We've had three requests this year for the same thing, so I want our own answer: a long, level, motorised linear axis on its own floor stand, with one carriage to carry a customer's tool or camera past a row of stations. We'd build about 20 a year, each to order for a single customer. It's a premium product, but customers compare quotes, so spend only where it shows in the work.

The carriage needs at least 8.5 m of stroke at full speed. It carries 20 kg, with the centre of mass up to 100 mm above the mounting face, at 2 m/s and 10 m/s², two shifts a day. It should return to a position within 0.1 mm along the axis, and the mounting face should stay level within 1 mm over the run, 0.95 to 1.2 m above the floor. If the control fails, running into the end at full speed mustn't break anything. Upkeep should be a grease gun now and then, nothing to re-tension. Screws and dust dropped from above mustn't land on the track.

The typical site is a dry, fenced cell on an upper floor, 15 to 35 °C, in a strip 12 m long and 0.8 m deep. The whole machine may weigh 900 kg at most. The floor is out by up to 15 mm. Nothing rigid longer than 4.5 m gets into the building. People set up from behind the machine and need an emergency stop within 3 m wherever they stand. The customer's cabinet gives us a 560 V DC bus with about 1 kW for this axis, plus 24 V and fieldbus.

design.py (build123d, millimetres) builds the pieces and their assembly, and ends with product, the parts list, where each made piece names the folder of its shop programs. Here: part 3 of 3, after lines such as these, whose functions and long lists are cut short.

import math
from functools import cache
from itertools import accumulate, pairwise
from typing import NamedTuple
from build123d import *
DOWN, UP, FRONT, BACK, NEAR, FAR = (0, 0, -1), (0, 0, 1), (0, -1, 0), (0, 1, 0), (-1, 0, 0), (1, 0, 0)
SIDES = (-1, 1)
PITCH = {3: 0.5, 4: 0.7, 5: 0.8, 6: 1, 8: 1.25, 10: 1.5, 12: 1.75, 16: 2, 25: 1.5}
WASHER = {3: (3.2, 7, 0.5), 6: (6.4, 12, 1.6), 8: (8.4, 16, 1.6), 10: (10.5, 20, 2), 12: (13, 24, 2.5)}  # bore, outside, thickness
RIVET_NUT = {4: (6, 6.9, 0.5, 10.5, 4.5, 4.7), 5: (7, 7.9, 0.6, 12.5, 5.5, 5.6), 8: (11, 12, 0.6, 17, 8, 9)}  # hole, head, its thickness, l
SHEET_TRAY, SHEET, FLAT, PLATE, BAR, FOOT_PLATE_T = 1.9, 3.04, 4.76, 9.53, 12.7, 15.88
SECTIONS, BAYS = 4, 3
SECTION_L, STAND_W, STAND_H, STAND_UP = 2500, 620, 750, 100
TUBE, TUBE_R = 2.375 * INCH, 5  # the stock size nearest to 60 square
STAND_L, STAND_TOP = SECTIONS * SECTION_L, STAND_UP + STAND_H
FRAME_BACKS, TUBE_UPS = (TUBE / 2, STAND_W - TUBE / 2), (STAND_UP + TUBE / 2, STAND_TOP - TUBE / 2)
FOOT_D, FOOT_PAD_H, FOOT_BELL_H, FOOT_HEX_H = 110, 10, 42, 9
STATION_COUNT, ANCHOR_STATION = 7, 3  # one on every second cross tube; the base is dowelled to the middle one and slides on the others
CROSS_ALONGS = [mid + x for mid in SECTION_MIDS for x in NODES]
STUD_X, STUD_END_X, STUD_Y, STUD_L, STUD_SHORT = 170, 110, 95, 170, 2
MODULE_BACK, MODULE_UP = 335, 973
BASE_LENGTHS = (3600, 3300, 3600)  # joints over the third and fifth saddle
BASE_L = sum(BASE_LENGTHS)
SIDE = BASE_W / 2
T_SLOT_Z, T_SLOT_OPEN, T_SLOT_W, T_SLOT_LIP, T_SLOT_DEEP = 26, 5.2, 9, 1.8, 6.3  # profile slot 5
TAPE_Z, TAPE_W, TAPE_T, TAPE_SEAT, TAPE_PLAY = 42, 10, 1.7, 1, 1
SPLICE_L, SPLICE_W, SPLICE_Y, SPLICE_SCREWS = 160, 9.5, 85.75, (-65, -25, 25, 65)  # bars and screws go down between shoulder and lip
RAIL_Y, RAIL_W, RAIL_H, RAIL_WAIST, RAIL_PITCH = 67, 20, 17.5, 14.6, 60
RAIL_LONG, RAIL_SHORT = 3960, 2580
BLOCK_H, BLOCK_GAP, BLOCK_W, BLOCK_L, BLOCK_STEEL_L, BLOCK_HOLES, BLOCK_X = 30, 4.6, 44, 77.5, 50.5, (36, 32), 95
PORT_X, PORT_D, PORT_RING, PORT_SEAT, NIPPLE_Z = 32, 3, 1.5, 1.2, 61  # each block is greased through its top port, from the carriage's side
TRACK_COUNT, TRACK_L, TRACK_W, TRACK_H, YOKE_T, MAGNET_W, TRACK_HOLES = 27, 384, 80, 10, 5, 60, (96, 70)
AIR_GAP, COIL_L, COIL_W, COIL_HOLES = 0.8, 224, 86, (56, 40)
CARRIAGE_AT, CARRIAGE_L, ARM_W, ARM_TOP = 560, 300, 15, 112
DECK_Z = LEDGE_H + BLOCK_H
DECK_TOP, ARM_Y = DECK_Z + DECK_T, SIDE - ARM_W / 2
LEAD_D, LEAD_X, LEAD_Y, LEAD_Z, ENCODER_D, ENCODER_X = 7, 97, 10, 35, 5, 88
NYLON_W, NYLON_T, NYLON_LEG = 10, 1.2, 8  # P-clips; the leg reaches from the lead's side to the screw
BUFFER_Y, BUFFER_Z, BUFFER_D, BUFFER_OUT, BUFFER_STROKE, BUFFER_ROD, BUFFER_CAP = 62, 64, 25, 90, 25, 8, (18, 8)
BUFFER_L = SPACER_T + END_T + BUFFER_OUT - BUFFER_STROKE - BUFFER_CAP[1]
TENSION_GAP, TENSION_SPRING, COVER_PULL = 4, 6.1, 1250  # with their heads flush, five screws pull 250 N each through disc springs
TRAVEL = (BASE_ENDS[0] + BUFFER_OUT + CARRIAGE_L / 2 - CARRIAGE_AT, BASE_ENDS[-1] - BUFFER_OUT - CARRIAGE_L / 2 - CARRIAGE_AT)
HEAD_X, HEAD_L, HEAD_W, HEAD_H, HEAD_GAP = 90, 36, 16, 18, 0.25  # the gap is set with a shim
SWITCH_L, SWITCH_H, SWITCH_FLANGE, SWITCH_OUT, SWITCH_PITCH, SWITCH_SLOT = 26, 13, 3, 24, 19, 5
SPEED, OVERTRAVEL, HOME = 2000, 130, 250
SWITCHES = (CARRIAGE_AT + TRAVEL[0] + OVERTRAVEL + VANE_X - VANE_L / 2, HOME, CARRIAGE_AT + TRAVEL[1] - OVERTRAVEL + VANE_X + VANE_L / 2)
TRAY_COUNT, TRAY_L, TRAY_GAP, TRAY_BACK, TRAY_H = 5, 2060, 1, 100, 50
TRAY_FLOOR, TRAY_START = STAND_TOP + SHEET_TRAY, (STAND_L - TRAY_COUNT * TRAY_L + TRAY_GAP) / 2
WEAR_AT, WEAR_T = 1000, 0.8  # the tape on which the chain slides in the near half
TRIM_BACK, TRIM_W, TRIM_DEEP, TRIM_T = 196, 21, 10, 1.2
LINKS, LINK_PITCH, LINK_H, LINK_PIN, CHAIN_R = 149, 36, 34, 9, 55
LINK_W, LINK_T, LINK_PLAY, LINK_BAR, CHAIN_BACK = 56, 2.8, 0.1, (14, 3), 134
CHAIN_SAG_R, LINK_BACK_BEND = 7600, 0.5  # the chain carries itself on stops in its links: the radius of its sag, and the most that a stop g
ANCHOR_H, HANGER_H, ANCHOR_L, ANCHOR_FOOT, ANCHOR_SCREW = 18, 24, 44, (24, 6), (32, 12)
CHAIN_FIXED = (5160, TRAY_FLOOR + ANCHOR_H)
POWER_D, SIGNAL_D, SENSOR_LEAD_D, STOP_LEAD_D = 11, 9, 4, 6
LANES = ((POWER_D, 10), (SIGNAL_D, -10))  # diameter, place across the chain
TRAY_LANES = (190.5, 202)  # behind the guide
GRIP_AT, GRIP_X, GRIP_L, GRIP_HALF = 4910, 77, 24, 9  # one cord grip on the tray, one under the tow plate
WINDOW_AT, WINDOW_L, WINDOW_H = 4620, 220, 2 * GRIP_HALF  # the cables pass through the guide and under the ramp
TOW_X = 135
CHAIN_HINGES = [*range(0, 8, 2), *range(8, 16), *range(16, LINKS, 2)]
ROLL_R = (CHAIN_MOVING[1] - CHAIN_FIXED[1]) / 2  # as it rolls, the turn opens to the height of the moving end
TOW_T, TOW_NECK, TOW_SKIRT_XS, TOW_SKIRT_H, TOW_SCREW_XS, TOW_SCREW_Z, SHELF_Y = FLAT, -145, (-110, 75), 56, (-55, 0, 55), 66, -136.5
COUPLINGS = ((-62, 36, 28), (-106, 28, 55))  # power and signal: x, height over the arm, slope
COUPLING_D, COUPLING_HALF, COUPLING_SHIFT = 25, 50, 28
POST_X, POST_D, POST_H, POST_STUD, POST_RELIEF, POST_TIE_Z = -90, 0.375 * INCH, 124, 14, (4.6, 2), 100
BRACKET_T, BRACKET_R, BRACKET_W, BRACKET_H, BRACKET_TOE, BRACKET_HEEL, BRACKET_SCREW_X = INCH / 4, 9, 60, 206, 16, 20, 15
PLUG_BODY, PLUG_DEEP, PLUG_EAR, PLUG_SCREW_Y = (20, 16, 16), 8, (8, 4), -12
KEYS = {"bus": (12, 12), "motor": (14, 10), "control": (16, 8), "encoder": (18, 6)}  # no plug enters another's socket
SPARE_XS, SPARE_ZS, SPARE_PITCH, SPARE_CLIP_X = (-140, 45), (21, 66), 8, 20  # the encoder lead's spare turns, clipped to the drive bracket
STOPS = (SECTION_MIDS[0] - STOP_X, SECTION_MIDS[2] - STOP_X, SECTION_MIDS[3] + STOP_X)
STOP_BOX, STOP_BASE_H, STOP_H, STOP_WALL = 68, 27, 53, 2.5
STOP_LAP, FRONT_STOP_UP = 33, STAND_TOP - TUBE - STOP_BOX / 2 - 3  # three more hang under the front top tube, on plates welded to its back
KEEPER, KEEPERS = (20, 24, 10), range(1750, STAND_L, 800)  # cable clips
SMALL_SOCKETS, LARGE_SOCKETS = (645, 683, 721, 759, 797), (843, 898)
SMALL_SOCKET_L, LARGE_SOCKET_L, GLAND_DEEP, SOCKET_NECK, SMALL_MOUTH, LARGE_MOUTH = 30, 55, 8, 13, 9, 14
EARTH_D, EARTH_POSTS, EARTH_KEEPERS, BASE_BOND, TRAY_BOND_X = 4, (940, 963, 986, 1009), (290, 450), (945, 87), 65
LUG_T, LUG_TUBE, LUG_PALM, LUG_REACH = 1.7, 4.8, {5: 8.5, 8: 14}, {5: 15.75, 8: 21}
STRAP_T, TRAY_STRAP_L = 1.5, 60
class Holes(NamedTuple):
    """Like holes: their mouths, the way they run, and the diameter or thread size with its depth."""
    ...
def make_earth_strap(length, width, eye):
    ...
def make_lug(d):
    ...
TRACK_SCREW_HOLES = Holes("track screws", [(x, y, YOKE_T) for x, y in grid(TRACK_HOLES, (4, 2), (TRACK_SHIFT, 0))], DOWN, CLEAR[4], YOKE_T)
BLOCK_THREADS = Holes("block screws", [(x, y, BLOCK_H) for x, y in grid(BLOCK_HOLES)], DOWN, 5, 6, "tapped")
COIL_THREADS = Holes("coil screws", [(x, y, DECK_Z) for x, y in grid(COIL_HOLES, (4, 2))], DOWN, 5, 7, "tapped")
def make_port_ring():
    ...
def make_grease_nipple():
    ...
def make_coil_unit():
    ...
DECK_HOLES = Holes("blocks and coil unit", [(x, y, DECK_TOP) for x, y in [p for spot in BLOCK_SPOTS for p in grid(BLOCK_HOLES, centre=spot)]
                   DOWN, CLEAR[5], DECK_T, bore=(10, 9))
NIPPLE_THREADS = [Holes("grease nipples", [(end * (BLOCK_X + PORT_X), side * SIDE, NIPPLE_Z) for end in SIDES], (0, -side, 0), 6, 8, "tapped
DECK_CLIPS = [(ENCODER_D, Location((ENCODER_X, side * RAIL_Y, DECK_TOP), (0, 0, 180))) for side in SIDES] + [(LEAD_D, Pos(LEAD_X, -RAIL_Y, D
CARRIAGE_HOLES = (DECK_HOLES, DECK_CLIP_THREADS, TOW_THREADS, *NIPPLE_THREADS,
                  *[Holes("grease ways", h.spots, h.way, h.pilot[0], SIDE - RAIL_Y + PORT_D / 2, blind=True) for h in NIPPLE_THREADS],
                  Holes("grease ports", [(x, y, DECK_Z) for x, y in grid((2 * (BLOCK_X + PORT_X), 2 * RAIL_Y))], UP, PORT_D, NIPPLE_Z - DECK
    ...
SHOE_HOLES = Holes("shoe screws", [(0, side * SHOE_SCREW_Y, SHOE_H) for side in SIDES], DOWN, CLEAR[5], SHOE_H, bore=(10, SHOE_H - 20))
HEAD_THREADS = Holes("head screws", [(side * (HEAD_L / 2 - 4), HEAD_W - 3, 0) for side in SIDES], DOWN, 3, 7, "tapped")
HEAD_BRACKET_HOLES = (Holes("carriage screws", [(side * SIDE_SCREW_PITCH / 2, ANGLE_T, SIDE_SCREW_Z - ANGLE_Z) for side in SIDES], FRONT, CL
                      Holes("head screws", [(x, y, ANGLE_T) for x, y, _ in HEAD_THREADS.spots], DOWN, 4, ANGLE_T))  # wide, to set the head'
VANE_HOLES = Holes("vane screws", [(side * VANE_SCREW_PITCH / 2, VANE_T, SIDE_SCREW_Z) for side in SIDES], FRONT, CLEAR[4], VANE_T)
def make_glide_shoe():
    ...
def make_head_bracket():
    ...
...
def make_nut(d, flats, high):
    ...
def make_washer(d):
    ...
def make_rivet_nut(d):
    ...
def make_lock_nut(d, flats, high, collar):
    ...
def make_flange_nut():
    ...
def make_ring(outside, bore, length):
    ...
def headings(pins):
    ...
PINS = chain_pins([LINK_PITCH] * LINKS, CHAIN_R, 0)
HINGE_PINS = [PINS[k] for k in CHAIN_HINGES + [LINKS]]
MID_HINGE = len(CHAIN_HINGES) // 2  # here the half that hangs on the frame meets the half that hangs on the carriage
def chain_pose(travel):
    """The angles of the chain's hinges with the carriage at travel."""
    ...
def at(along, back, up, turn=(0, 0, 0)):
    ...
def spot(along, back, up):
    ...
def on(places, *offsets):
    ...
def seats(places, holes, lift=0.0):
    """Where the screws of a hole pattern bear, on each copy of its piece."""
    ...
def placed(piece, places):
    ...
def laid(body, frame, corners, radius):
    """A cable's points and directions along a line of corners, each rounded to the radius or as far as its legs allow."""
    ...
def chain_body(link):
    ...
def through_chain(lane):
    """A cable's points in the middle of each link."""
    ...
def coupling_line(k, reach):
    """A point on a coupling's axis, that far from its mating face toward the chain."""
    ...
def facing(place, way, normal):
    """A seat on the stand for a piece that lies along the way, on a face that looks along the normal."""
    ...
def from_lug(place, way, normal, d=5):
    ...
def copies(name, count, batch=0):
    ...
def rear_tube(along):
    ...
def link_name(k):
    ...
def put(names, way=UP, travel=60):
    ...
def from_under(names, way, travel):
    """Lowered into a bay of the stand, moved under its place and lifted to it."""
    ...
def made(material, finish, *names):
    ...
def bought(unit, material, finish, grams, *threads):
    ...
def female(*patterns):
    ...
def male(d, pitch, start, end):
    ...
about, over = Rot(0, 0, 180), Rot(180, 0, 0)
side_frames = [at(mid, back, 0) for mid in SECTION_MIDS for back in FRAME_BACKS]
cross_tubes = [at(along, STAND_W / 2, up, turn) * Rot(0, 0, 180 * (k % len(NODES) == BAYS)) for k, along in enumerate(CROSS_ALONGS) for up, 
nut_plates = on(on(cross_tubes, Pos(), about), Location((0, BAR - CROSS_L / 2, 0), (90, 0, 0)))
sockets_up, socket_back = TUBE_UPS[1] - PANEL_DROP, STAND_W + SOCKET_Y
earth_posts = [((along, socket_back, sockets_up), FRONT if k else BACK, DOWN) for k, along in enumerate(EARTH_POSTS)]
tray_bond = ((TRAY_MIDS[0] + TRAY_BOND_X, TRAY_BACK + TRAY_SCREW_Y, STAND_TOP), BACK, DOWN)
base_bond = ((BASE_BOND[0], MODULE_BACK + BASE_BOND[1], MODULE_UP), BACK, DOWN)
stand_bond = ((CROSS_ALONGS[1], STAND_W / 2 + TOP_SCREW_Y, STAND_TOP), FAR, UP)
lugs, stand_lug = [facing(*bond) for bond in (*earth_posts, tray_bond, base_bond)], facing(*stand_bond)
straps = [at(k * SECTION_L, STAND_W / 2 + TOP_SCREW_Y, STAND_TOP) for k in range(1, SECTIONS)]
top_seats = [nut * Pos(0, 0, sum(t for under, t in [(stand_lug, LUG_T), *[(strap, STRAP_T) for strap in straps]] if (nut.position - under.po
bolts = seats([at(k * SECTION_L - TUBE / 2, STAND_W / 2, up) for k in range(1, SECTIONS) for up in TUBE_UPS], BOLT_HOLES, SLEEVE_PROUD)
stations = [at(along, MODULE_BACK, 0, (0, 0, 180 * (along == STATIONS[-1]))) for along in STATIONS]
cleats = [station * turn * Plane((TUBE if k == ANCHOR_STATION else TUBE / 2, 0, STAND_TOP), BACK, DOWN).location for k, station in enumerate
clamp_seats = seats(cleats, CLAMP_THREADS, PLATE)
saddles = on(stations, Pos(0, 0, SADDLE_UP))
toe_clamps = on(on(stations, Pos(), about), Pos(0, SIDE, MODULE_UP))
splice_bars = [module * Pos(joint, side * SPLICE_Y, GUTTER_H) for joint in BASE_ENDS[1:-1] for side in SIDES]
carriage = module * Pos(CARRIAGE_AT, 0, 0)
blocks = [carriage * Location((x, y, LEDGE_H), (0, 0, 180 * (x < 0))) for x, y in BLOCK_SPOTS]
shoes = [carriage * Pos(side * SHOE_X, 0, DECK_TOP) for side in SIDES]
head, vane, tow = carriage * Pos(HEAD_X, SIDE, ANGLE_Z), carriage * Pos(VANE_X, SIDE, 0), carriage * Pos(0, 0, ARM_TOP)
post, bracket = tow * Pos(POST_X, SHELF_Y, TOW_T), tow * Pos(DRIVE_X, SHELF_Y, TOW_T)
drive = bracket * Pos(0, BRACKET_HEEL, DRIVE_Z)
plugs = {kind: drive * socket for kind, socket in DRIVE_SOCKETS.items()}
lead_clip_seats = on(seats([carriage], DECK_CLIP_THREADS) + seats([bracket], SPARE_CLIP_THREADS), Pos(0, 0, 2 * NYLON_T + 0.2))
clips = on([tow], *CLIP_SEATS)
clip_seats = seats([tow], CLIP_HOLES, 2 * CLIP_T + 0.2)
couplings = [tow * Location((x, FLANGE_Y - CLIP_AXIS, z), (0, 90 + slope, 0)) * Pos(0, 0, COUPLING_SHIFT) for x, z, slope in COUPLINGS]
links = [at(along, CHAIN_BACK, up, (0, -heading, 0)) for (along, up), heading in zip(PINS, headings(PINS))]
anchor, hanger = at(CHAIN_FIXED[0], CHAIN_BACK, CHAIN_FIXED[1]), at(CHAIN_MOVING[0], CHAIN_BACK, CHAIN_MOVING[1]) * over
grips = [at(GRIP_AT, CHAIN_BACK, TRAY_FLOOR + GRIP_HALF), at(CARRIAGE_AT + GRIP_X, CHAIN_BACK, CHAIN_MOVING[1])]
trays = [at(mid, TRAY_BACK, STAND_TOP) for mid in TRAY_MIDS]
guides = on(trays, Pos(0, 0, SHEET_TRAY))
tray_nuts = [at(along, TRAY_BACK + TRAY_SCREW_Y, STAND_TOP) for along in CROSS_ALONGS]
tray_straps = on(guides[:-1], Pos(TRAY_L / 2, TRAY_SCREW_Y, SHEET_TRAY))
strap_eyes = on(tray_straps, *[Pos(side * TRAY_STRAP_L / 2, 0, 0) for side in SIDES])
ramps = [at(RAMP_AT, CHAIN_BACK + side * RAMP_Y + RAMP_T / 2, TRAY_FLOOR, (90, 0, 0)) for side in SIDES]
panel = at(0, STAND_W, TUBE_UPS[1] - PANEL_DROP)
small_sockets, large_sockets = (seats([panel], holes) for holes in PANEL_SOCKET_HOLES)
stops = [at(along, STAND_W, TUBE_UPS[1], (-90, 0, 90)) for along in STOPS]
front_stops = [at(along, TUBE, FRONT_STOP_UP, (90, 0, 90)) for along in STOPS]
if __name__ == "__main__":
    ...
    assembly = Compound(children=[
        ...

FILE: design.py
        *placed(make_port_ring(), on(blocks, Pos(PORT_X, 0, BLOCK_H - PORT_SEAT / 2))),  # Port ring
        *placed(make_grease_nipple(), [seat for holes in NIPPLE_THREADS for seat in seats([carriage], holes)]),  # Grease nipple
        carriage * make_coil_unit(),  # Coil unit-1
        *placed(make_cap_screw(5, 16), seats([carriage], DECK_HOLES)),  # Deck screw
        carriage * DECK_CLIPS[-1][1] * make_lead_clip(LEAD_D),  # Motor lead clip-1
        *placed(make_lead_clip(ENCODER_D), [carriage * seat for _, seat in DECK_CLIPS[:-1]] + on([bracket], *SPARE_CLIPS)),  # Encoder lead clip
        *placed(make_button_screw(4, 10), lead_clip_seats),  # Lead clip screw
        *placed(make_glide_shoe(), shoes),  # Glide shoe
        *placed(make_cap_screw(5, 30), seats(shoes, SHOE_HOLES)),  # Shoe screw
        head * make_head_bracket(),  # Head bracket-1
        *placed(make_cap_screw(4, 12), seats([head], HEAD_BRACKET_HOLES[0])),  # Head bracket screw
        head * make_read_head(),  # Read head-1
        *placed(make_washer(3), seats([head], HEAD_BRACKET_HOLES[1])),  # Head washer
        *placed(make_cap_screw(3, 8), seats([head], HEAD_BRACKET_HOLES[1], WASHER[3][2])),  # Head screw
        vane * make_switch_vane(),  # Switch vane-1
        *placed(make_button_screw(4, 10), seats([vane], VANE_HOLES)),  # Vane screw
        tow * make_tow_plate(),  # Tow plate-1
        bracket * make_drive_bracket(),  # Drive bracket-1
        *placed(make_cap_screw(6, 20), seats([bracket], BRACKET_FOOT_HOLES)),  # Bracket screw
        *placed(make_lock_nut(6, 10, 5.2, 1.8), on(seats([tow], TOW_SHELF_HOLES, -TOW_T), over)),  # Shelf nut
        *placed(make_cap_screw(6, 16), seats([tow], TOW_SKIRT_HOLES)),  # Tow screw
        post * make_cable_post(),  # Cable post-1
        drive * make_servo_drive(),  # Servo drive-1
        *placed(make_button_screw(4, 12), seats([bracket], BRACKET_DRIVE_HOLES)),  # Drive screw
        plugs["bus"] * make_drive_plug("bus"),  # Bus plug-1
        plugs["control"] * make_drive_plug("control"),  # Control plug-1
        plugs["encoder"] * make_drive_plug("encoder"),  # Encoder plug-1
        plugs["motor"] * make_drive_plug("motor"),  # Motor plug-1
        *placed(make_cap_screw(3, 10), on(plugs.values(), Pos(0, PLUG_SCREW_Y, PLUG_EAR[1]))),  # Plug screw
        *placed(make_clip_band(), clips),  # Clip band
        *placed(make_clip_liner(), clips),  # Clip liner
        *placed(make_washer(6), clip_seats + seats([post], POST_TOP_THREAD)),  # Keeper washer
        *placed(make_button_screw(6, 10), seats([post], POST_TOP_THREAD, WASHER[6][2])),  # Keeper screw
        *placed(make_button_screw(6, 16), on(clip_seats, Pos(0, 0, WASHER[6][2]))),  # Clip screw
        *placed(make_lock_nut(6, 10, 5.2, 1.8), on(seats([tow], CLIP_HOLES, -TOW_T), over)),  # Clip nut
        couplings[0] * Rot(0, 180, 0) * make_coupling_socket("bus"),  # Power coupling socket-1
        couplings[1] * Rot(0, 180, 0) * make_coupling_socket("control"),  # Signal coupling socket-1
        couplings[0] * make_coupling_plug("bus"),  # Power coupling plug-1
        couplings[1] * make_coupling_plug("control"),  # Signal coupling plug-1
        *placed(make_tray(), trays),  # Tray
        *placed(make_rivet_nut(5), on(tray_nuts + seats([panel], PANEL_WALL_HOLES[0], -SHEET), Pos(0, 0, -RIVET_NUT[5][2]))),  # Rivet nut M5
        *placed(make_near_guide(), guides[:2]),  # Near guide
        guides[2] * make_middle_guide(),  # Middle guide-1
        *placed(make_far_guide(), guides[3:]),  # Far guide
        *placed(make_button_screw(5, 20), on(tray_nuts, Pos(0, 0, 2 * SHEET_TRAY))),  # Tray screw
        at(WEAR_AT, CHAIN_BACK, TRAY_FLOOR) * make_wear_tape(),  # Wear tape-1
        at(TRAY_START, TRIM_BACK, STAND_TOP + SHEET_TRAY / 2) * make_edge_trim(),  # Edge trim-1
        *placed(make_inner_link(), links[::2]),  # Inner link
        *placed(make_outer_link(), links[1::2]),  # Outer link
        anchor * make_fixed_end_link(),  # Fixed end link-1
        hanger * make_moving_end_link(),  # Moving end link-1
        *placed(make_button_screw(5, 8), seats([anchor], ANCHOR_THREADS, SHEET_TRAY)),  # End link screw
        *placed(make_button_screw(5, 10), seats([tow], TOW_CHAIN_HOLES)),  # Hanger screw
        *placed(make_cord_grip_half(), on(grips, Pos(), Rot(0, 180, 0))),  # Cord grip half
        *placed(make_ring(10, 5.3, HANGER_H - GRIP_HALF), on(seats([tow], TOW_GRIP_HOLES, -TOW_T), over)),  # Grip spacer
        *placed(make_cap_screw(5, 45), seats([tow], TOW_GRIP_HOLES)),  # Moving grip screw
        *placed(make_lock_nut(5, 8, 4.7, 1.5), on(seats([tow], TOW_GRIP_HOLES, -TOW_T - HANGER_H - GRIP_HALF), over)),  # Grip nut
        *placed(make_ramp_rail(), ramps),  # Ramp rail
        *placed(make_button_screw(5, 12), seats(ramps, RAMP_HOLES, SHEET_TRAY)[::2]),  # Ramp screw
        *placed(make_button_screw(5, 30), seats(ramps, RAMP_HOLES, WINDOW_H + SHEET_TRAY)[1::2]),  # Fixed grip screw
        panel * make_connector_plate(),  # Connector plate-1
        *placed(make_button_screw(5, 16), seats([panel], PANEL_WALL_HOLES[0])),  # Plate screw
        large_sockets[0] * Pos(0, 0, -SHEET) * make_large_socket(POWER_D, (0,)),  # Power inlet-1
        large_sockets[1] * Pos(0, 0, -SHEET) * make_large_socket(SIGNAL_D, (40, 160)),  # Signal socket-1
        *placed(make_nut(25, 30, 3.5), large_sockets),  # Large socket nut
        *placed(make_small_socket(SENSOR_LEAD_D), on(small_sockets[1:4], Pos(0, 0, -SHEET))),  # Sensor socket
        *placed(make_small_socket(STOP_LEAD_D), on(small_sockets[::4], Pos(0, 0, -SHEET))),  # Stop socket
        *placed(make_nut(16, 24, 8), small_sockets),  # Small socket nut
        *placed(make_lug(5), lugs),  # Earth lug
        stand_lug * make_lug(8),  # Stand earth lug-1
        *placed(make_earth_strap(TRAY_STRAP_L, 10, 5.3), tray_straps),  # Tray earth strap
        *placed(make_button_screw(5, 12), on(lugs, Pos(0, 0, LUG_T)) + on(strap_eyes, Pos(0, 0, STRAP_T))),  # Earth bond screw
        *placed(make_flange_nut(), on(lugs[:4], Pos(0, 0, -SHEET) * over) + on(lugs[4:5] + strap_eyes, Pos(0, 0, -2 * SHEET_TRAY) * over)),  # Earth bond nut
        *placed(make_stop_plate(), front_stops),  # Stop plate
        *placed(make_stop_box(), stops + front_stops),  # Stop box
        *placed(make_rivet_nut(4), seats(stops, STOP_BOX_HOLES, -STOP_WALL - RIVET_NUT[4][2])),  # Rivet nut M4
        *placed(make_button_screw(4, 16), seats(stops, STOP_BOX_HOLES)),  # Stop box screw
        *placed(make_button_screw(4, 8), seats(front_stops, STOP_BOX_HOLES)),  # Front box screw
        *placed(make_stop_lid(), stops + front_stops),  # Stop lid
        *placed(make_stop_button(), on(stops + front_stops, Pos(0, 0, STOP_H))),  # Stop button
        *placed(make_cable_clip(), [at(along, FRAME_BACKS[1], STAND_TOP) for along in KEEPERS]),  # Cable clip
        *placed(make_cable_clip(), [facing((CROSS_ALONGS[1] + TUBE / 2, back, TUBE_UPS[1]), BACK, FAR) for back in EARTH_KEEPERS]),  # Earth lead clip
    ])

    guide = "profile rail and carriage 20, standard, 17.8 kN"
    motor = "iron-core linear motor 600 V, 366 N at 4.8 A, 800 N at 14.4 A"
    chain = "cable chain 28 x 44, pitch 36, R55, with two end links"
    grip = "split cord grip for two cables, 9 and 11 mm, ribbed seats"
    foot = "levelling foot M16, base 110, polyurethane pad, 800 kg"
    servo = "compact servo drive 560 V DC, 5 A, 15 A peak, fieldbus, safe torque off, with keyed plugs"
    clip = "long-legged P-clip for 25 mm, 15 wide, rubber-lined steel, M6"
    stop = "emergency stop box with two M20 glands, 68 square, 40 mm mushroom head, 2 NC, 3 A"
    absorber = "hydraulic shock absorber M25 x 1.5, stroke 25, 136 J, self-compensating"
    standard = {
        "Foot nut": "ISO4035 M16", "Top washer": "ISO7089 M8", "Top screw": "ISO4762 M8x20", "Node washer": "ISO7089 M10", "Node screw": "ISO4762 M10x80",
        "Section washer": "ISO7089 M12", "Section bolt": "ISO4762 M12x140", "Section nut": "ISO4032 M12", "Clamp washer": "ISO7089 M8", "Clamp screw": "ISO4762 M8x20",
        "Stud nut": "ISO4032 M16", "Saddle nut": "ISO4035 M16", "Toe washer": "ISO7089 M8",
        "Dowel": "ISO2338 6x20", "Splice screw": "ISO7380 M5x16", "Rail screw": "ISO4762 M5x20", "Track screw": "ISO4762 M4x12", "Sensor screw": "ISO4762 M3x8",
        "End screw": "ISO4762 M5x25", "Earth screw": "ISO7380 M4x8", "Buffer screw": "ISO4762 M5x35", "Tension screw": "ISO4762 M5x25", "Cover screw": "ISO10642 M5x16",
        "Deck screw": "ISO4762 M5x16", "Shoe screw": "ISO4762 M5x30", "Head bracket screw": "ISO4762 M4x12", "Head screw": "ISO4762 M3x8", "Vane screw": "ISO7380 M4x10",
        "Port ring": "ORING 3x1.5", "Lead clip screw": "ISO7380 M4x10", "Plug screw": "ISO4762 M3x10", "Shelf nut": "ISO7040 M6", "Earth bond screw": "ISO7380 M5x12",
        "Bracket screw": "ISO4762 M6x20", "Tow screw": "ISO4762 M6x16", "Drive screw": "ISO7380 M4x12", "Keeper washer": "ISO7089 M6", "Keeper screw": "ISO7380 M6x10", "Tray screw": "ISO7380 M5x20",
        "End link screw": "ISO7380 M5x8", "Hanger screw": "ISO7380 M5x10", "Ramp screw": "ISO7380 M5x12", "Fixed grip screw": "ISO7380 M5x30", "Moving grip screw": "ISO4762 M5x45",
        "Grip nut": "ISO7040 M5", "Clip screw": "ISO7380 M6x16", "Clip nut": "ISO7040 M6", "End wall screw": "ISO4762 M4x25", "Head washer": "ISO7089 M3",
        "Plate screw": "ISO7380 M5x16", "Small socket nut": "ISO4035 M16x1.5", "Stop box screw": "ISO7380 M4x16", "Front box screw": "ISO7380 M4x8"}
    pieces = {
        **made("mild steel S235", "black paint", "Long tube", "Rear top tube", "Leg", "Tube cap", "Corner foot plate", "Middle foot plate", "Cross tube", "Nut plate", "Cleat", "Support plate", "Stop plate"),
        **made("mild steel S235", "blackened steel", "Splice bar", "Tow plate", "Drive bracket"),
        **made("mild steel S235", "zinc steel", "Node sleeve", "Section sleeve"),
        **made("steel DC01", "black paint", "Tray", "Near guide", "Middle guide", "Far guide", "Switch vane"),
        **made("steel DC01", "zinc steel", "Connector plate"),  # plated, as it is the earth bar
        **made("aluminium 6063-T6", "black paint", "Near base", "Middle base", "Far base"),  # too long for the anodising bath
        **made("aluminium 6063-T6", "black anodised", "Head bracket"),
        **made("aluminium 6061-T6", "black anodised", "Saddle", "Toe clamp", "End plate", "Buffer spacer", "Tension bar", "Carriage"),
        **made("aluminium 6061-T6", "aluminium", "Buffer plate"),
        **made("stainless spring steel 301", "stainless steel", "Cover strip"),
        **made("stainless steel 304", "stainless steel", "Cover clamp"),
        **made("alloy steel 42CrMo4", "zinc steel", "Cable post"),  # bolt steel, as sold: a hand puts 290 MPa into its neck
        **made("acetal (POM)", "black plastic", "Glide shoe", "Ramp rail", "Slide sheet"),
        **{name: {"bought": size} for name, size in standard.items()},
        "Levelling foot": bought(foot, "steel", "chrome", 520, male(16, 2, FOOT_BELL_H + FOOT_HEX_H, STAND_UP + 4)),
        "Foot pad": bought(foot, "TPU", "#e8823c plastic", 110),
        "Stud": bought("threaded stud M16 x 170, class 8.8, DIN 976-1", "alloy steel 8.8", "blackened steel", 226, male(16, 2, 0, -STUD_L)),
        "Node pin": bought("slotted spring pin ISO 8752 5 x 20, heavy duty, 17.54 kN", "spring steel", "blackened steel", 1.82),
        "Anchor dowel": bought("slotted spring pin ISO 8752 6 x 20, heavy duty, 26.04 kN", "spring steel", "blackened steel", 2.7),
        "Earth strap": bought("braided earth strap 16 mm2, M8 eyes", "copper", "zinc steel", 12),
        "Tray earth strap": bought("braided earth strap 6 mm2, M5 eyes", "copper", "zinc steel", 6),
        "Earth lug": bought("bare ring terminal 4 mm2, M5", "copper, tinned", "tin", 1.5),

        "Stand earth lug": bought("bare ring terminal 4 mm2, M8", "copper, tinned", "tin", 2.6),
        "Earth bond nut": bought("serrated flange nut M5, class 8, zinc plated, DIN 6923", "steel", "zinc steel", 2.1, *female(Holes("nut", [(0, 0, 0)], UP, 5, 5, "tapped"))),
        "Toe screw": bought("shoulder screw 8 x 20, M6, ISO 7379, 12.9", "alloy steel 12.9", "zinc steel", 15.1, male(6, 1, -2.6, -11)),
        "Toe spring": bought("stack of disc springs DIN 2093 B 16 x 8.2 x 0.6, four pairs: free 6.6, 555 N at 5.8", "spring steel", "blackened steel", 5.6),
        "Tension spring": bought("stack of ten disc springs DIN 2093 A 10 x 5.2 x 0.5: free 7.5, 250 N at 6.1", "spring steel", "blackened steel", 2.2),
        "Long rail": bought(f"{guide}: rail {RAIL_LONG} long, matched ends", "bearing steel", "ground steel", 8750),
        "Short rail": bought(f"{guide}: rail {RAIL_SHORT} long, matched ends", "bearing steel", "ground steel", 5700),
        "Ball block": bought(f"{guide}: carriage with top grease port", "bearing steel", "ground steel", 300, *female(BLOCK_THREADS)),
        "Grease nipple": bought("grease nipple M6, DIN 71412 A, straight", "zinc steel", "zinc steel", 3.1, male(6, 1, -5.5, 0)),
        "Magnet track": bought(f"magnet track {TRACK_L} long, the stator of the {motor}", "steel", "stainless steel", 2050),
        "Coil unit": bought(f"coil unit with thermistor, of the {motor}", "steel", "black plastic", 3000, *female(COIL_THREADS)),
        "Scale tape": bought("self-adhesive magnetic scale tape 10 wide, pole pitch 1 mm", "stainless steel", "dark grey plastic", 650),
        "Read head": bought("magnetic linear encoder head 5 V 0.7 W, 1 um, gap 0.1 to 0.4", "zinc", "zinc steel", 35, *female(HEAD_THREADS)),
        "Photo sensor": bought("slotted photoelectric sensor 24 V 0.3 W, 5 mm slot, normally closed", "PBT", "black plastic", 4),
        "Slot nut": bought("T-slot nut for profile, slot 5, M3, drop-in with ball, steel", "mild steel", "zinc steel", 2.6, *female(Holes("nut", [(0, 0, 0.8)], DOWN, 3, 4.5, "tapped"))),
        "Buffer": bought(absorber, "steel", "blackened steel", 230, male(BUFFER_D, PITCH[BUFFER_D], 0, BUFFER_L)),
        "Buffer plunger": bought(absorber, "steel", "blackened steel", 35),
        "Servo drive": bought(servo, "aluminium", "dark grey paint", 420, *female(DRIVE_THREADS, *PLUG_THREADS)),
        **{f"{kind.capitalize()} plug": bought(servo, "PA6", "light grey plastic", 10) for kind in KEYS},
        "Clip band": bought(clip, "zinc steel", "zinc steel", 14.9),
        "Clip liner": {**bought(clip, "rubber", "black rubber", 3.4), "flexible": True},
        **{f"{kind} coupling {half}": bought(f"M23 cable connector pair, keyed, {rating}", "zinc", "white plastic", grams)
           for kind, rating in (("Power", "6 pins, 630 V 20 A"), ("Signal", "17 pins, 60 V 4 A")) for half, grams in (("socket", 70), ("plug", 85))},
        "Inner link": bought(chain, "PA6-GF30", "black plastic", 22),
        "Outer link": bought(chain, "PA6-GF30", "black plastic", 21),
        "Fixed end link": bought(chain, "zinc", "black paint", 110, *female(ANCHOR_THREADS)),
        "Moving end link": bought(chain, "zinc", "black paint", 120, *female(HANGER_THREADS)),
        "Cord grip half": bought(grip, "PP", "black plastic", 14),
        "Edge trim": bought("self-gripping edge trim clip for sheet of 1 to 2 mm, cut to 24", "PVC", "black plastic", 2),
        "Grip spacer": bought("aluminium round spacer M5 x 15, plain, outside 10", "aluminium", "aluminium", 2.3),
        "Wear tape": bought("self-adhesive polyester wear strip 0.8 thick, slit to 56", "PET", "black plastic", 185),
        **{f"{name} lead clip": {**bought(f"nylon P-clip {d} mm, 10 wide, M4, black", "pa6", "black plastic", grams), "flexible": True}
           for name, d, grams in (("Motor", LEAD_D, 0.7), ("Encoder", ENCODER_D, 0.6))},
        **{name: bought("self-adhesive cable clip, opening 20 x 7", "PA6", "black plastic", 2.2) for name in ("Cable clip", "Earth lead clip")},
        **{f"Rivet nut M{d}": bought(f"blind rivet nut M{d}, reduced head, sheet 0.5-3, steel", "zinc steel", "zinc steel", grams,
                                     *female(Holes("nut", [(0, 0, RIVET_NUT[d][2] - RIVET_NUT[d][3])], UP, d, RIVET_NUT[d][4], "tapped"))) for d, grams in ((4, 1.1), (5, 1.64), (8, 5.33))},
        **{name: bought(f"M23 panel socket, keyed, {rating}", "zinc", "nickel", grams, male(25, 1.5, 0, SOCKET_NECK))
           for name, rating, grams in (("Power inlet", "6 pins, 630 V 20 A, supply inlet, with a lead from its earth pin", 110), ("Signal socket", "17 pins, 60 V 4 A", 100))},
        "Large socket nut": bought("thin panel nut M25x1.5, hexagon 30, 3.5 thick, brass", "brass", "nickel", 9, *female(Holes("nut", [(0, 0, 0)], UP, 25, 3.5, "tapped"))),
        **{f"{name} socket": bought(f"M12 panel socket, A-coded, 60 V 4 A, gland for {cable} mm", "brass", "nickel", 35, male(16, 1.5, 0, SOCKET_NECK),
                                    {**male(12, 1, SOCKET_NECK, SOCKET_NECK - SMALL_MOUTH), "male": False})
           for name, cable in (("Sensor", SENSOR_LEAD_D), ("Stop", STOP_LEAD_D))},
        "Stop box": bought(stop, "abs", "grey plastic", 71),
        "Stop lid": bought(stop, "abs", "yellow plastic", 40),
        "Stop button": bought(stop, "pa6", "red plastic", 28)}
    for name in ("Node screw", "Top screw", "Clamp screw", "End screw", "End wall screw", "Earth screw", "Buffer screw", "Tension screw", "Cover screw", "Earth bond screw"):
        pieces[name]["finish"] = "zinc steel"
    for name in ("Stud", "Stud nut", "Saddle nut"):
        pieces[name]["finish"] = "blackened steel"
    pieces["Carriage"]["threads"] = female(*CARRIAGE_HOLES)
    pieces["Cable post"]["threads"] = [male(6, 1, -POST_RELIEF[1], -POST_STUD), *female(POST_TOP_THREAD)]

    # Side frames and cross members are MIG-welded and coated; rivet nuts are set after coating, in masked holes. Nothing else is welded.
    welds, order = [], []
    rivet_nuts = {**{nut: f"Cross tube-{2 * k}" for k, nut in enumerate(copies("Rivet nut M5", len(tray_nuts)), 1)},
                  **{nut: f"Cross tube-{2 * k + 2}" for k in range(len(CROSS_ALONGS)) for nut in copies("Rivet nut M8", 2, k)},
                  **{f"Rivet nut M5-{len(tray_nuts) + n}": "Rear top tube-1" for n in (1, 2)},
                  **{nut: rear_tube(along) for k, along in enumerate(STOPS) for nut in copies("Rivet nut M4", 2, k)}}
    for k in range(len(side_frames)):
        lower, upper = f"Long tube-{k + 1}", f"Rear top tube-{k // 2 + 1}" if k % 2 else f"Long tube-{len(side_frames) + k // 2 + 1}"
        legs, caps, plates = copies("Leg", 4, k), copies("Tube cap", 4, k), copies("Corner foot plate", 2, k) + copies("Middle foot plate", 1, k)
        stop_plates = [f"Stop plate-{n}" for n, along in enumerate(STOPS, 1) if 2 * int(along // SECTION_L) == k]
        welds += [[part, lower, "weld"] for part in legs + caps[::2] + plates] + [[part, upper, "weld"] for part in legs + caps[1::2] + stop_plates]
        order.append({"group": f"side frame {k + 1}", "steps": [
            {"put": [lower]}, put(legs), put([upper]), put(caps[:2], NEAR), put(caps[2:], FAR), put(plates, DOWN), *[put([plate], BACK) for plate in stop_plates], put(copies("Foot nut", 3, k), DOWN),
            *[put(list(unit), DOWN) for unit in zip(copies("Levelling foot", 3, k), copies("Foot pad", 3, k))],
            *[put([nut], BACK) for nut, tube in rivet_nuts.items() if tube == upper]]})
    for k, place in enumerate(cross_tubes):
        member, plates, ways = f"Cross tube-{k + 1}", copies("Nut plate", 2, k), [FRONT if plate.position.X > place.position.X else BACK for plate in nut_plates[2 * k:2 * k + 2]]
        own_cleats = {f"Cleat-{n}": FAR if cleat.position.Y > place.position.Y else NEAR for n, cleat in enumerate(cleats, 1) if (cleat.position - place.position).length < TUBE}
        welds += [[part, member, "weld"] for part in [*plates, *own_cleats]]
        order.append({"group": f"cross member {k + 1}", "steps": [
            {"put": [member]}, *[put([part], way) for part, way in [*zip(plates, ways), *own_cleats.items(), *zip(copies("Node pin", 2, k), ways)]],
            *[put([nut]) for nut, tube in rivet_nuts.items() if tube == member]]})
    for k in range(SECTIONS):
        order.append({"group": f"section {k + 1}", "steps": [
            {"put": [f"@side frame {2 * k + 2}"]}, *[put([f"@cross member {8 * k + n + 1}"], FRONT) for n in range(8)],
            *[put(copies(name, 8, 2 * k + 1), BACK, 100) for name in ("Node sleeve", "Node washer", "Node screw")], put([f"@side frame {2 * k + 1}"], FRONT, 120),
            *[put(copies(name, 8, 2 * k), FRONT, 100) for name in ("Node sleeve", "Node washer", "Node screw")]]})
    order += [{"put": ["@section 1"]}, *[put([f"@section {k + 1}"], FAR) for k in range(1, SECTIONS)]]
    order += [
        put(copies("Section sleeve", len(bolts)), NEAR, 100), put(copies("Section sleeve", len(bolts), 1), FAR, 100),
        put(copies("Section washer", len(bolts)), NEAR), put(copies("Section bolt", len(bolts)), NEAR, 160), put(copies("Section washer", len(bolts), 1), FAR), put(copies("Section nut", len(bolts)), FAR),
        put(copies("Earth strap", len(straps)) + ["Stand earth lug-1"]), put(copies("Top washer", len(top_seats))), put(copies("Top screw", len(top_seats))),
        put(copies("Support plate", len(stations))), put(copies("Clamp washer", len(clamp_seats))), put(copies("Clamp screw", len(clamp_seats)))]
    order += [step for k in range(STATION_COUNT) for step in (
        {"group": f"saddle {k + 1}", "steps": [{"put": [f"Saddle-{k + 1}"]}, *[put(copies(name, 4, k), DOWN, STUD_L) for name in ("Stud", "Saddle nut", "Stud nut")]]},
        put([f"@saddle {k + 1}"], UP, 100), put(copies("Stud nut", 4, STATION_COUNT + k), DOWN, 70))]
    # The rear blocks hang on two loose screws each until the carriage stands on both rails; then they get the other two, and all are tightened
    late_screws = [f"Deck screw-{n}" for n, (_, y, _) in enumerate(DECK_HOLES.spots, 1) if y > RAIL_Y]
    carriage_steps = [
        {"put": ["Carriage-1"]}, put(copies("Port ring", 4), DOWN), put(copies("Ball block", 4), DOWN), put(["Coil unit-1"], DOWN),
        put([name for name in copies("Deck screw", len(DECK_HOLES.spots)) if name not in late_screws]),
        put(copies("Grease nipple", 2), FRONT), put(copies("Grease nipple", 2, 1), BACK), put(copies("Glide shoe", 2)), put(copies("Shoe screw", 4)),
        put(["Head bracket-1"], BACK), put(copies("Head bracket screw", 2), BACK), put(["Read head-1"], DOWN), put(copies("Head washer", 2)), put(copies("Head screw", 2)),
        put(["Switch vane-1"], BACK), put(copies("Vane screw", 2), BACK), put(["Motor lead clip-1"]), put(copies("Encoder lead clip", 2)), put(copies("Lead clip screw", 3))]
    drive_steps = [{"put": ["Servo drive-1"]}, put(["Control plug-1", "Bus plug-1"]), put(copies("Plug screw", 2)), put(["Encoder plug-1", "Motor plug-1"], DOWN), put(copies("Plug screw", 2, 1), DOWN)]
    shelf_steps = [
        put(["Tow plate-1"], FRONT), put(copies("Tow screw", 3), FRONT), put(["Drive bracket-1"]), put(copies("Bracket screw", 2)), put(["Cable post-1"]), put(copies("Shelf nut", 3), DOWN),
        put(["Keeper washer-3"]), put(["Keeper screw-1"]), *[put([name], FRONT, 20) for name in copies("Encoder lead clip", 5)[2:]], put(copies("Lead clip screw", 3, 1), FRONT)]
    rider_steps = [
        put(copies("Drive screw", 4), BACK), *[put([f"{name}-{n}" for name in ("Clip band", "Clip liner")], FRONT) for n in (1, 2)],
        *[put([f"{kind} coupling {half}-1"], (math.cos(math.radians(slope)), 0, -math.sin(math.radians(slope)))) for kind, (_, _, slope) in zip(("Power", "Signal"), COUPLINGS) for half in ("socket", "plug")],
        put(copies("Keeper washer", 2), FRONT), put(copies("Clip screw", 2), FRONT), {"put": copies("Clip nut", 2), "path": [spot(0, 12, 0), spot(-150, 0, 0)]},
        put(["Moving end link-1"], FRONT), put(copies("Hanger screw", 2)),
        put(copies("Moving grip screw", 2)), put(copies("Grip spacer", 2), DOWN), put(["Cord grip half-4"], DOWN), put(["Cord grip half-3"], DOWN), put(copies("Grip nut", 2), DOWN)]
    # Each magnet track is laid down clear of the last, slid up to it between the kerbs and screwed fast. The first follows the carriage, which so runs on clear of any magnet
    track_steps = [[{"put": [f"Magnet track-{k + 1}"], "path": [spot(60 if k else -60, 0, 0), spot(0, 0, 60)]}, put(copies("Track screw", len(TRACK_SCREW_HOLES.spots), k))] for k in range(TRACK_COUNT)]
    # The middle base is drawn down on its spring dowels with two screw clamps. At a base joint the saddle gives the height,
    # and a straightedge clamped to the ground front edges gives the line while the splice screws are tightened
    order += [
        put(copies("Slide sheet", len(saddles))), put(copies("Anchor dowel", 2)),
        put(["Middle base-1"]), put(copies("Dowel", 2, 1), NEAR), put(copies("Dowel", 2, 2), FAR), put(["Near base-1"], NEAR), put(["Far base-1"], FAR),
        put(copies("Splice bar", len(splice_bars))), put(copies("Splice screw", len(splice_bars) * len(SPLICE_SCREWS))),
        *[put([f"Toe clamp-{k + 1}" for k, clamp in enumerate(toe_clamps) if (clamp.position.X > -MODULE_BACK) == (way == FRONT)], way) for way in (FRONT, BACK)],
        *[put(copies(name, len(toe_clamps))) for name in ("Toe washer", "Toe spring", "Toe screw")],
        *[put([rail]) for rail in ("Long rail-1", "Long rail-2", "Short rail-1", "Long rail-3", "Long rail-4", "Short rail-2")], put(copies("Rail screw", 2 * BASE_L // RAIL_PITCH)),
        *[step for steps in track_steps[1:] for step in steps],
        put(["Scale tape-1"], BACK), *[put([nut], NEAR, 560) for nut in copies("Slot nut", 4)[::-1]], *[put([nut], FAR, 400) for nut in copies("Slot nut", 2, 2)],
        put(copies("Photo sensor", 3), BACK), put(copies("Sensor screw", 6), BACK),
        {"group": "carriage", "steps": carriage_steps}, put(["@carriage"], NEAR, 1000), put(late_screws), *track_steps[0]]
    for k, way in enumerate((NEAR, FAR)):
        order.append(put(copies("Dowel", 2, k * len(BASE_LENGTHS)), way))
        order += [put(copies(name, count, k), way) for name, count in (("End plate", 1), ("End screw", 4), ("End wall screw", 2), ("Earth screw", 2))]
        order += [put(list(unit), way, 140) for unit in zip(copies("Buffer", 2, k), copies("Buffer plunger", 2, k))]
        order += [put(copies(name, count, k), way) for name, count in (("Buffer spacer", 2), ("Buffer plate", 1), ("Buffer screw", 8))]
    order += [
        {"group": "cover", "steps": [{"put": ["Cover strip-1"]}, put(copies("Tension bar", 2), DOWN), put(copies("Cover clamp", 2)), put(copies("Cover screw", 8))]}, put(["@cover"]),
        *[put(copies(name, 5, k), way) for k, way in enumerate((NEAR, FAR)) for name in ("Tension spring", "Tension screw")],  # the studs get their last setting after this
        put(copies("Tray", TRAY_COUNT)), put([*copies("Near guide", 2), "Middle guide-1", *copies("Far guide", 2)]), put(copies("Tray screw", len(tray_nuts))), put(["Edge trim-1"], NEAR, 200),
        put(copies("Tray earth strap", len(tray_straps))), put(copies("Earth bond screw", len(lugs + strap_eyes))[len(lugs):]), put(copies("Earth bond nut", 5 + len(strap_eyes))[5:], DOWN, 100),
        *[put(copies(name, 2, 2), DOWN, 100) for name in ("Earth lug", "Earth bond screw")], put(["Earth bond nut-5"]),
        put(["Fixed end link-1"]), from_under(copies("End link screw", 2), FRONT, 200), *shelf_steps, {"group": "drive", "steps": drive_steps}, put(["@drive"], FRONT), *rider_steps,
        *[put([half]) for half in copies("Cord grip half", 2)], put(copies("Ramp rail", 2)), from_under(copies("Ramp screw", 2) + copies("Fixed grip screw", 2), FRONT, 200), put(["Wear tape-1"]),
        {"put": [link_name(k) for k in range(LINKS)], "in_place": "opened"},  # the chain is unrolled whole and sprung into its end links
        put(["Connector plate-1"], BACK), put(copies("Plate screw", 2), BACK), put(["Power inlet-1", "Signal socket-1"] + copies("Sensor socket", 3) + copies("Stop socket", 2), DOWN),
        *[put([nut]) for nut in copies("Large socket nut", 2) + copies("Small socket nut", 5)],
        put(copies("Earth lug", 4), DOWN), put(copies("Earth bond screw", 4), DOWN), put(copies("Earth bond nut", 4)),
        put(copies("Stop box", 3), BACK), put(copies("Stop box screw", 6), BACK), put(copies("Stop lid", 3), BACK), put(copies("Stop button", 3), BACK),
        put(copies("Stop box", 3, 1), FRONT), put(copies("Front box screw", 6), FRONT), put(copies("Stop lid", 3, 1), FRONT), put(copies("Stop button", 3, 1), FRONT),
        put(copies("Cable clip", len(KEEPERS))), put(copies("Earth lead clip", len(EARTH_KEEPERS)), FAR)]

    stand, in_tray = at(0, 0, 0), TRAY_FLOOR + 7
    sensor_run, stop_run = (FRAME_BACKS[1] - 6, STAND_TOP + 4), (FRAME_BACKS[1] + 4, STAND_TOP + 5)
    sensor_back, sensor_up = MODULE_BACK + SIDE + SWITCH_OUT, MODULE_UP + T_SLOT_Z
    entry_back, entry_x = STAND_W + STOP_BASE_H / 2, STOP_BOX / 2 + 6
    earth_up, earth_run = sockets_up - LUG_TUBE / 2, CROSS_ALONGS[1] + (TUBE + KEEPER[2]) / 2

    def to_plug(kind, reach):
        return [tuple((tow.inverse() * plugs[kind] * Pos(0, 0, PLUG_BODY[2] + run)).position) for run in (reach, 0)]

    def from_socket(along, length, drop=40):
        return [(along, socket_back, sockets_up - length + GLAND_DEEP), (along, socket_back, sockets_up - length - drop)]

    def to_sensor(k):
        return [(SWITCHES[k], sensor_back + 32, sensor_up), (SWITCHES[k], sensor_back, sensor_up)]

    def to_front(k, side, corner):
        return [(STOPS[k] + side * reach, TUBE - STOP_BASE_H / 2, FRONT_STOP_UP) for reach in (corner, entry_x)]

    def to_stop(k, side):
        return [(STOPS[k] + side * 280, *stop_run), (STOPS[k] + side * 170, entry_back, stop_run[1]), *[(STOPS[k] + side * reach, entry_back, TUBE_UPS[1]) for reach in (entry_x + 50, entry_x)]]

    def chain_cable(k, hang, link_up):
        lane, first, second = LANES[k][1], TRAY_LANES[k], TRAY_LANES[1 - k]
        lane_y, grip_up = CHAIN_BACK - MODULE_BACK + lane, TRAY_FLOOR + GRIP_HALF
        crossing = [(WINDOW_AT - run, back, in_tray + lift * k) for run, back, lift in ((400, first, 0), (300, first, 11), (120, second, 11), (20, second, 0))]  # green over orange
        fixed = [*from_socket(LARGE_SOCKETS[k], LARGE_SOCKET_L), *hang, (-200, first, in_tray), (-80, first, in_tray + 0.5), *crossing, (WINDOW_AT + 40 - 20 * k, second, grip_up),
                 *[(GRIP_AT + side * 50, CHAIN_BACK + lane, grip_up) for side in SIDES],
                 *[(CHAIN_FIXED[0] - reach, CHAIN_BACK + lane, CHAIN_FIXED[1]) for reach in (1.25 * ANCHOR_L, ANCHOR_L / 2)]]
        moving = [(TOW_X - ANCHOR_L / 4, lane_y, -HANGER_H), (GRIP_X - GRIP_L, lane_y, -HANGER_H), *link_up, coupling_line(k, COUPLING_HALF)]
        return laid("frame", stand, fixed, 200) + through_chain(lane) + laid("carriage", tow, moving, 34)

    lead_z, encoder_z = (DECK_TOP + NYLON_T + d / 2 - ARM_TOP for d in (LEAD_D, ENCODER_D))
    lead_rise, head_y, spare_y = COIL_L / 2 + 23, SIDE + TAPE_T - TAPE_SEAT + HEAD_GAP + HEAD_W, SHELF_Y + BRACKET_HEEL - NYLON_T - ENCODER_D / 2
    (left, right), (lower, upper) = SPARE_XS, SPARE_ZS
    spare_turns = [(x, spare_y, z) for x, z in ((ENCODER_X, encoder_z), (ENCODER_X, upper), (left, upper), (left, lower), (right, lower), (right, upper - SPARE_PITCH),
                                                (left + SPARE_PITCH, upper - SPARE_PITCH), (left + SPARE_PITCH, lower + 6), (POST_X + 2, lower + 6))]

    # Supply, from the cabinet through the connector plate. Fuses, braking resistor and safety relay are in the cabinet, which is left out.
    # Both chain cables are a grade that flexes at five diameters.
    #   560 V DC bus and earth, 5 A (15 A peak), fused 10 A: orange cable 4 x 1.5 mm2, chain, power coupling, servo drive
    #   24 V 1 A, fused 2 A, fieldbus and two safe-torque-off channels: green cable, chain, signal coupling, servo drive
    # Coil unit, 4.8 A (14.4 A peak), and its thermistor: the drive's motor plug, black lead of 7
    # Read head, 5 V 0.15 A: the drive's encoder plug, black lead of 5
    # Limit and home sensors, 24 V: controller inputs, one M12 socket each
    # Stop buttons, two channels in series: the cabinet's safety relay, which brakes the axis and then takes its torque off
    # The carriage runs unguarded: the axis belongs in a fenced cell, whose door switch goes to the same relay
    # Earth: the connector plate has four posts, one lead each, green-yellow 4 mm2: from the inlet's earth pin, and to the first tray, the stand and the base.
    #   Straps bridge the joints of trays and stand, and rails and splice bars those of the base.
    #   The carriage has its own, by the orange cable's core to the drive's case and the motor lead's to the coil unit
    cables = [
        {"d": POWER_D, "finish": "#f58232 plastic", "through": chain_cable(0, [(700, 672, 480), (572, 685, 306), (445, 690, 240), (250, 690, 125), (80, 700, 100), (-25, 655, 190), (-35, 562, 302), (-80, 432, 454), (-130, 313, 613), (-185, 222, 750)], [coupling_line(0, COUPLING_HALF + 14)])},
        {"d": SIGNAL_D, "finish": "#55c860 plastic", "through": chain_cable(1, [(725, 660, 480), (600, 665, 340), (440, 668, 262), (285, 672, 175), (110, 675, 175), (-25, 660, 300), (-50, 536, 435), (-115, 405, 586), (-190, 262, 760)], [coupling_line(1, COUPLING_HALF + 37)])},
        {"d": POWER_D, "finish": "#f58232 plastic", "through": laid("carriage", tow, [coupling_line(0, -COUPLING_HALF), coupling_line(0, -COUPLING_HALF - 28), (-97, -167, 150), (-97, -167, 273), *to_plug("bus", 38)], 34)},
        {"d": SIGNAL_D, "finish": "#55c860 plastic", "through": laid("carriage", tow, [coupling_line(1, -COUPLING_HALF), coupling_line(1, -COUPLING_HALF - 45), (-205, -165, 90), (-200, -146, 30), (-110, -149, 32), (25, -157, 32),
                                                                                  (30, -159, 292), *to_plug("control", 57)], 28)},
        {"d": LEAD_D, "finish": "black rubber", "through": laid("carriage", tow, [*[(x, LEAD_Y, LEAD_Z - ARM_TOP) for x in (COIL_L / 2, lead_rise)], (lead_rise, LEAD_Y, lead_z), (LEAD_X, -50, lead_z),
                                                                            (LEAD_X, SHELF_Y, lead_z), (LEAD_X, SHELF_Y, 45), *to_plug("motor", 28)], 21)},
        {"d": ENCODER_D, "finish": "black rubber", "through": laid("carriage", tow, [*[(ENCODER_X, head_y + out, TAPE_Z - ARM_TOP) for out in (0, 17)], (ENCODER_X, head_y + 17, encoder_z + 5),
                                                                               (ENCODER_X, ARM_Y, encoder_z + 5), (ENCODER_X, RAIL_Y + NYLON_W, encoder_z), *spare_turns, *to_plug("encoder", 45)], 15)},
        {"d": SENSOR_LEAD_D, "finish": "black rubber", "through": laid("frame", stand, [*from_socket(SMALL_SOCKETS[1], SMALL_SOCKET_L, 55), (300, 630, 770), (-20, 640, 775), (-25, 480, 775), (-25, 540, 600), (-20, 611, 372), (-14, 565, 270), (-14, 525, 150),
                                                                           (-16, 604, 232), (-60, 614, 414), (-60, 544, 605), (-60, 490, 800), *to_sensor(0)], 45)},
        {"d": SENSOR_LEAD_D, "finish": "black rubber", "through": laid("frame", stand, [*from_socket(SMALL_SOCKETS[2], SMALL_SOCKET_L, 55), (800, 635, 675), (890, 635, 690), (960, 590, 730), (1265, 545, 740), (1244, 545, 310), (1158, 545, 190), (1079, 545, 303), (978, 545, 571), (960, 540, 885),
                                                                           (800, 575, 856), (300, 575, 856), *to_sensor(1)], 80)},
        {"d": SENSOR_LEAD_D, "finish": "black rubber", "through": laid("frame", stand, [*from_socket(SMALL_SOCKETS[3], SMALL_SOCKET_L, 60), (900, 640, 660), (1000, 500, 600), (1085, 500, 350), (1150, 490, 110), (1400, 490, 20), (1515, 500, 160), (1490, 510, 700), (1520, 535, 885),
                                                                           (1640, *sensor_run), (SWITCHES[2], *sensor_run), *to_sensor(2)], 80)},
        {"d": STOP_LEAD_D, "finish": "black rubber", "through": laid("frame", stand, [*from_socket(SMALL_SOCKETS[0], SMALL_SOCKET_L), (550, 645, 720), *to_stop(0, 1)[-2:]], 25)},
        {"d": STOP_LEAD_D, "finish": "black rubber", "through": laid("frame", stand, [*from_socket(SMALL_SOCKETS[4], SMALL_SOCKET_L), (850, 632, 700), (1040, 628, 730), (1080, 628, 870), (1200, *stop_run),
                                                                           *to_stop(1, -1)], 25)},
        {"d": STOP_LEAD_D, "finish": "black rubber", "through": laid("frame", stand, [*to_stop(0, -1)[::-1], (120, 505, stop_run[1]), (120, 505, FRONT_STOP_UP), *to_front(0, -1, 200)], 25)},
        {"d": STOP_LEAD_D, "finish": "black rubber", "through": laid("frame", stand, [*to_stop(1, 1)[:1:-1], (STOPS[1] + 150, entry_back, FRONT_STOP_UP), *to_front(1, -1, 170)], 25)},
        {"d": STOP_LEAD_D, "finish": "black rubber", "through": laid("frame", stand, [*to_front(1, 1, 300)[::-1], *[(STOPS[1] + 300, entry_back, up) for up in (FRONT_STOP_UP, stop_run[1])],
                                                                           (STOPS[1] + 410, *stop_run), *to_stop(2, -1)], 25)},
        {"d": STOP_LEAD_D, "finish": "black rubber", "through": laid("frame", stand, [*to_stop(2, 1)[:1:-1], (STOPS[2] + 150, entry_back, FRONT_STOP_UP), *to_front(2, 1, 150)], 25)},
        *[{"d": EARTH_D, "finish": "#9fb82e plastic", "through": laid("frame", stand, from_lug(*post) + way, 15)} for post, way in zip(earth_posts, (
            [(LARGE_SOCKETS[0], socket_back + out, sockets_up - 15) for out in (42, 15.5)],
            [(earth_run, 545, earth_up), *[(earth_run, back, TUBE_UPS[1]) for back in (485, 255)], *from_lug(*tray_bond)[::-1]],
            [(900, 535, earth_up), *from_lug(*stand_bond, 8)[::-1]],
            [(935, 540, earth_up), (BASE_BOND[0], 465, earth_up), *from_lug(*base_bond)[::-1]]))]]

    chain_bodies = [chain_body(first) for first in CHAIN_HINGES]
    pin_turn, pair_turn = (2 * math.degrees(math.asin(count * LINK_PITCH / 2 / radius)) + 2 for count, radius in ((1, CHAIN_R), (2, ROLL_R)))
    link_turns = [pin_turn if {pin - 1, pin + 1} <= set(CHAIN_HINGES) else pair_turn for pin in range(LINKS + 1)]
    link_bends = [b - a for a, b in pairwise([0, *headings(PINS), 180])]
    hinges = [(k, pin, *(pair if k < MID_HINGE else pair[::-1]), FRONT if k < MID_HINGE else BACK)
              for k, (pin, pair) in enumerate(zip(CHAIN_HINGES + [LINKS], pairwise(["frame", *chain_bodies, "carriage"]))) if k != MID_HINGE]
    stride = 80
    near_stop, far_stop = (stride * int((end - side * OVERTRAVEL) / stride) for end, side in zip(TRAVEL, SIDES))
    run = [*range(-stride, near_stop, -stride), *range(near_stop, far_stop + 1, stride)]  # from limit to limit

    product = {
        "name": "Long-stroke linear motor axis on a sectional stand",
        "yearly": 20,
        "pieces": pieces,
        "bodies": {"frame": ["Long tube-1"],
                   "carriage": [name for step in carriage_steps + shelf_steps + drive_steps + rider_steps for name in step["put"]] + late_screws,
                   **{body: [link_name(k) for k in range(LINKS) if chain_body(k) == body] for body in chain_bodies}},
        "joins": [*welds,
                  *[[nut, tube, "crimp"] for nut, tube in rivet_nuts.items()],
                  *[[f"Cable clip-{k}", rear_tube(along), "glue"] for k, along in enumerate(KEEPERS, 1)],
                  *[[name, "Cross tube-4", "glue"] for name in copies("Earth lead clip", len(EARTH_KEEPERS))],
                  *[[f"Node pin-{n}", f"Nut plate-{n}", "press"] for n in range(1, len(nut_plates) + 1)],
                  *[[dowel, f"Saddle-{ANCHOR_STATION + 1}", "press"] for dowel in copies("Anchor dowel", 2)],
                  ["Edge trim-1", "Tray-1", "clamp"], *[["Wear tape-1", tray, "glue"] for tray in copies("Tray", 2)],
                  *[["Scale tape-1", f"{base} base-1", "glue"] for base in ("Near", "Middle", "Far")],
                  ["Clip liner-1", "Power coupling socket-1", "clamp"], ["Clip liner-2", "Signal coupling socket-1", "clamp"]],
        "joints": [{"name": "X", "type": "slide", "on": "frame", "moves": "carriage", "at": spot(CARRIAGE_AT, MODULE_BACK, MODULE_UP + DECK_Z), "axis": spot(*FAR), "range": list(TRAVEL)},
                   *[{"name": f"chain {k}", "type": "hinge", "on": parent, "moves": body, "at": spot(PINS[pin][0], CHAIN_BACK, PINS[pin][1]), "axis": spot(*way),
                      "range": [-2 * LINK_BACK_BEND * (pin > 0) - link_bends[pin], link_turns[pin] - link_bends[pin]], "limp": True} for k, pin, parent, body, way in hinges]],  # the first link lies on the tray
        "stops": [{"joint": "X", "at": TRAVEL[0], "between": ["Carriage-1", "Buffer plunger-1"]}, {"joint": "X", "at": TRAVEL[1], "between": ["Carriage-1", "Buffer plunger-3"]}],
        "loops": [{"between": [chain_bodies[MID_HINGE], chain_bodies[MID_HINGE - 1]], "at": spot(HINGE_PINS[MID_HINGE][0], CHAIN_BACK, HINGE_PINS[MID_HINGE][1]), "axis": spot(*BACK)}],
        "drives": [{"joint": "X", "by": ["Magnet track-2", "Coil unit-1"], "rated": 366, "peak": 800, "speed": SPEED, "brake": False}],
        "tools": [{"on": "Carriage-1", "at": spot(CARRIAGE_AT, MODULE_BACK, MODULE_UP + ARM_TOP), "payload_kg": 20}],
        "carries": [{"on": ["Carriage-1"], "newtons": 200}],
        "cables": cables,
        "order": order,
        "show": [{"move": {"X": travel, **chain_pose(travel)}, "seconds": stride / SPEED, "steady": True} for travel in run],
        "spec": {"grams": 745000, "volts": 560, "watts": 1000, "loads": [{"on": "Coil unit-1", "newtons": 1640, "way": list(DOWN)},
                                                                         {"on": "Buffer plate-1", "newtons": 6600, "way": spot(*NEAR)},
                                                                         {"on": "Tension bar-1", "newtons": COVER_PULL, "way": spot(*FAR)}]},
    }
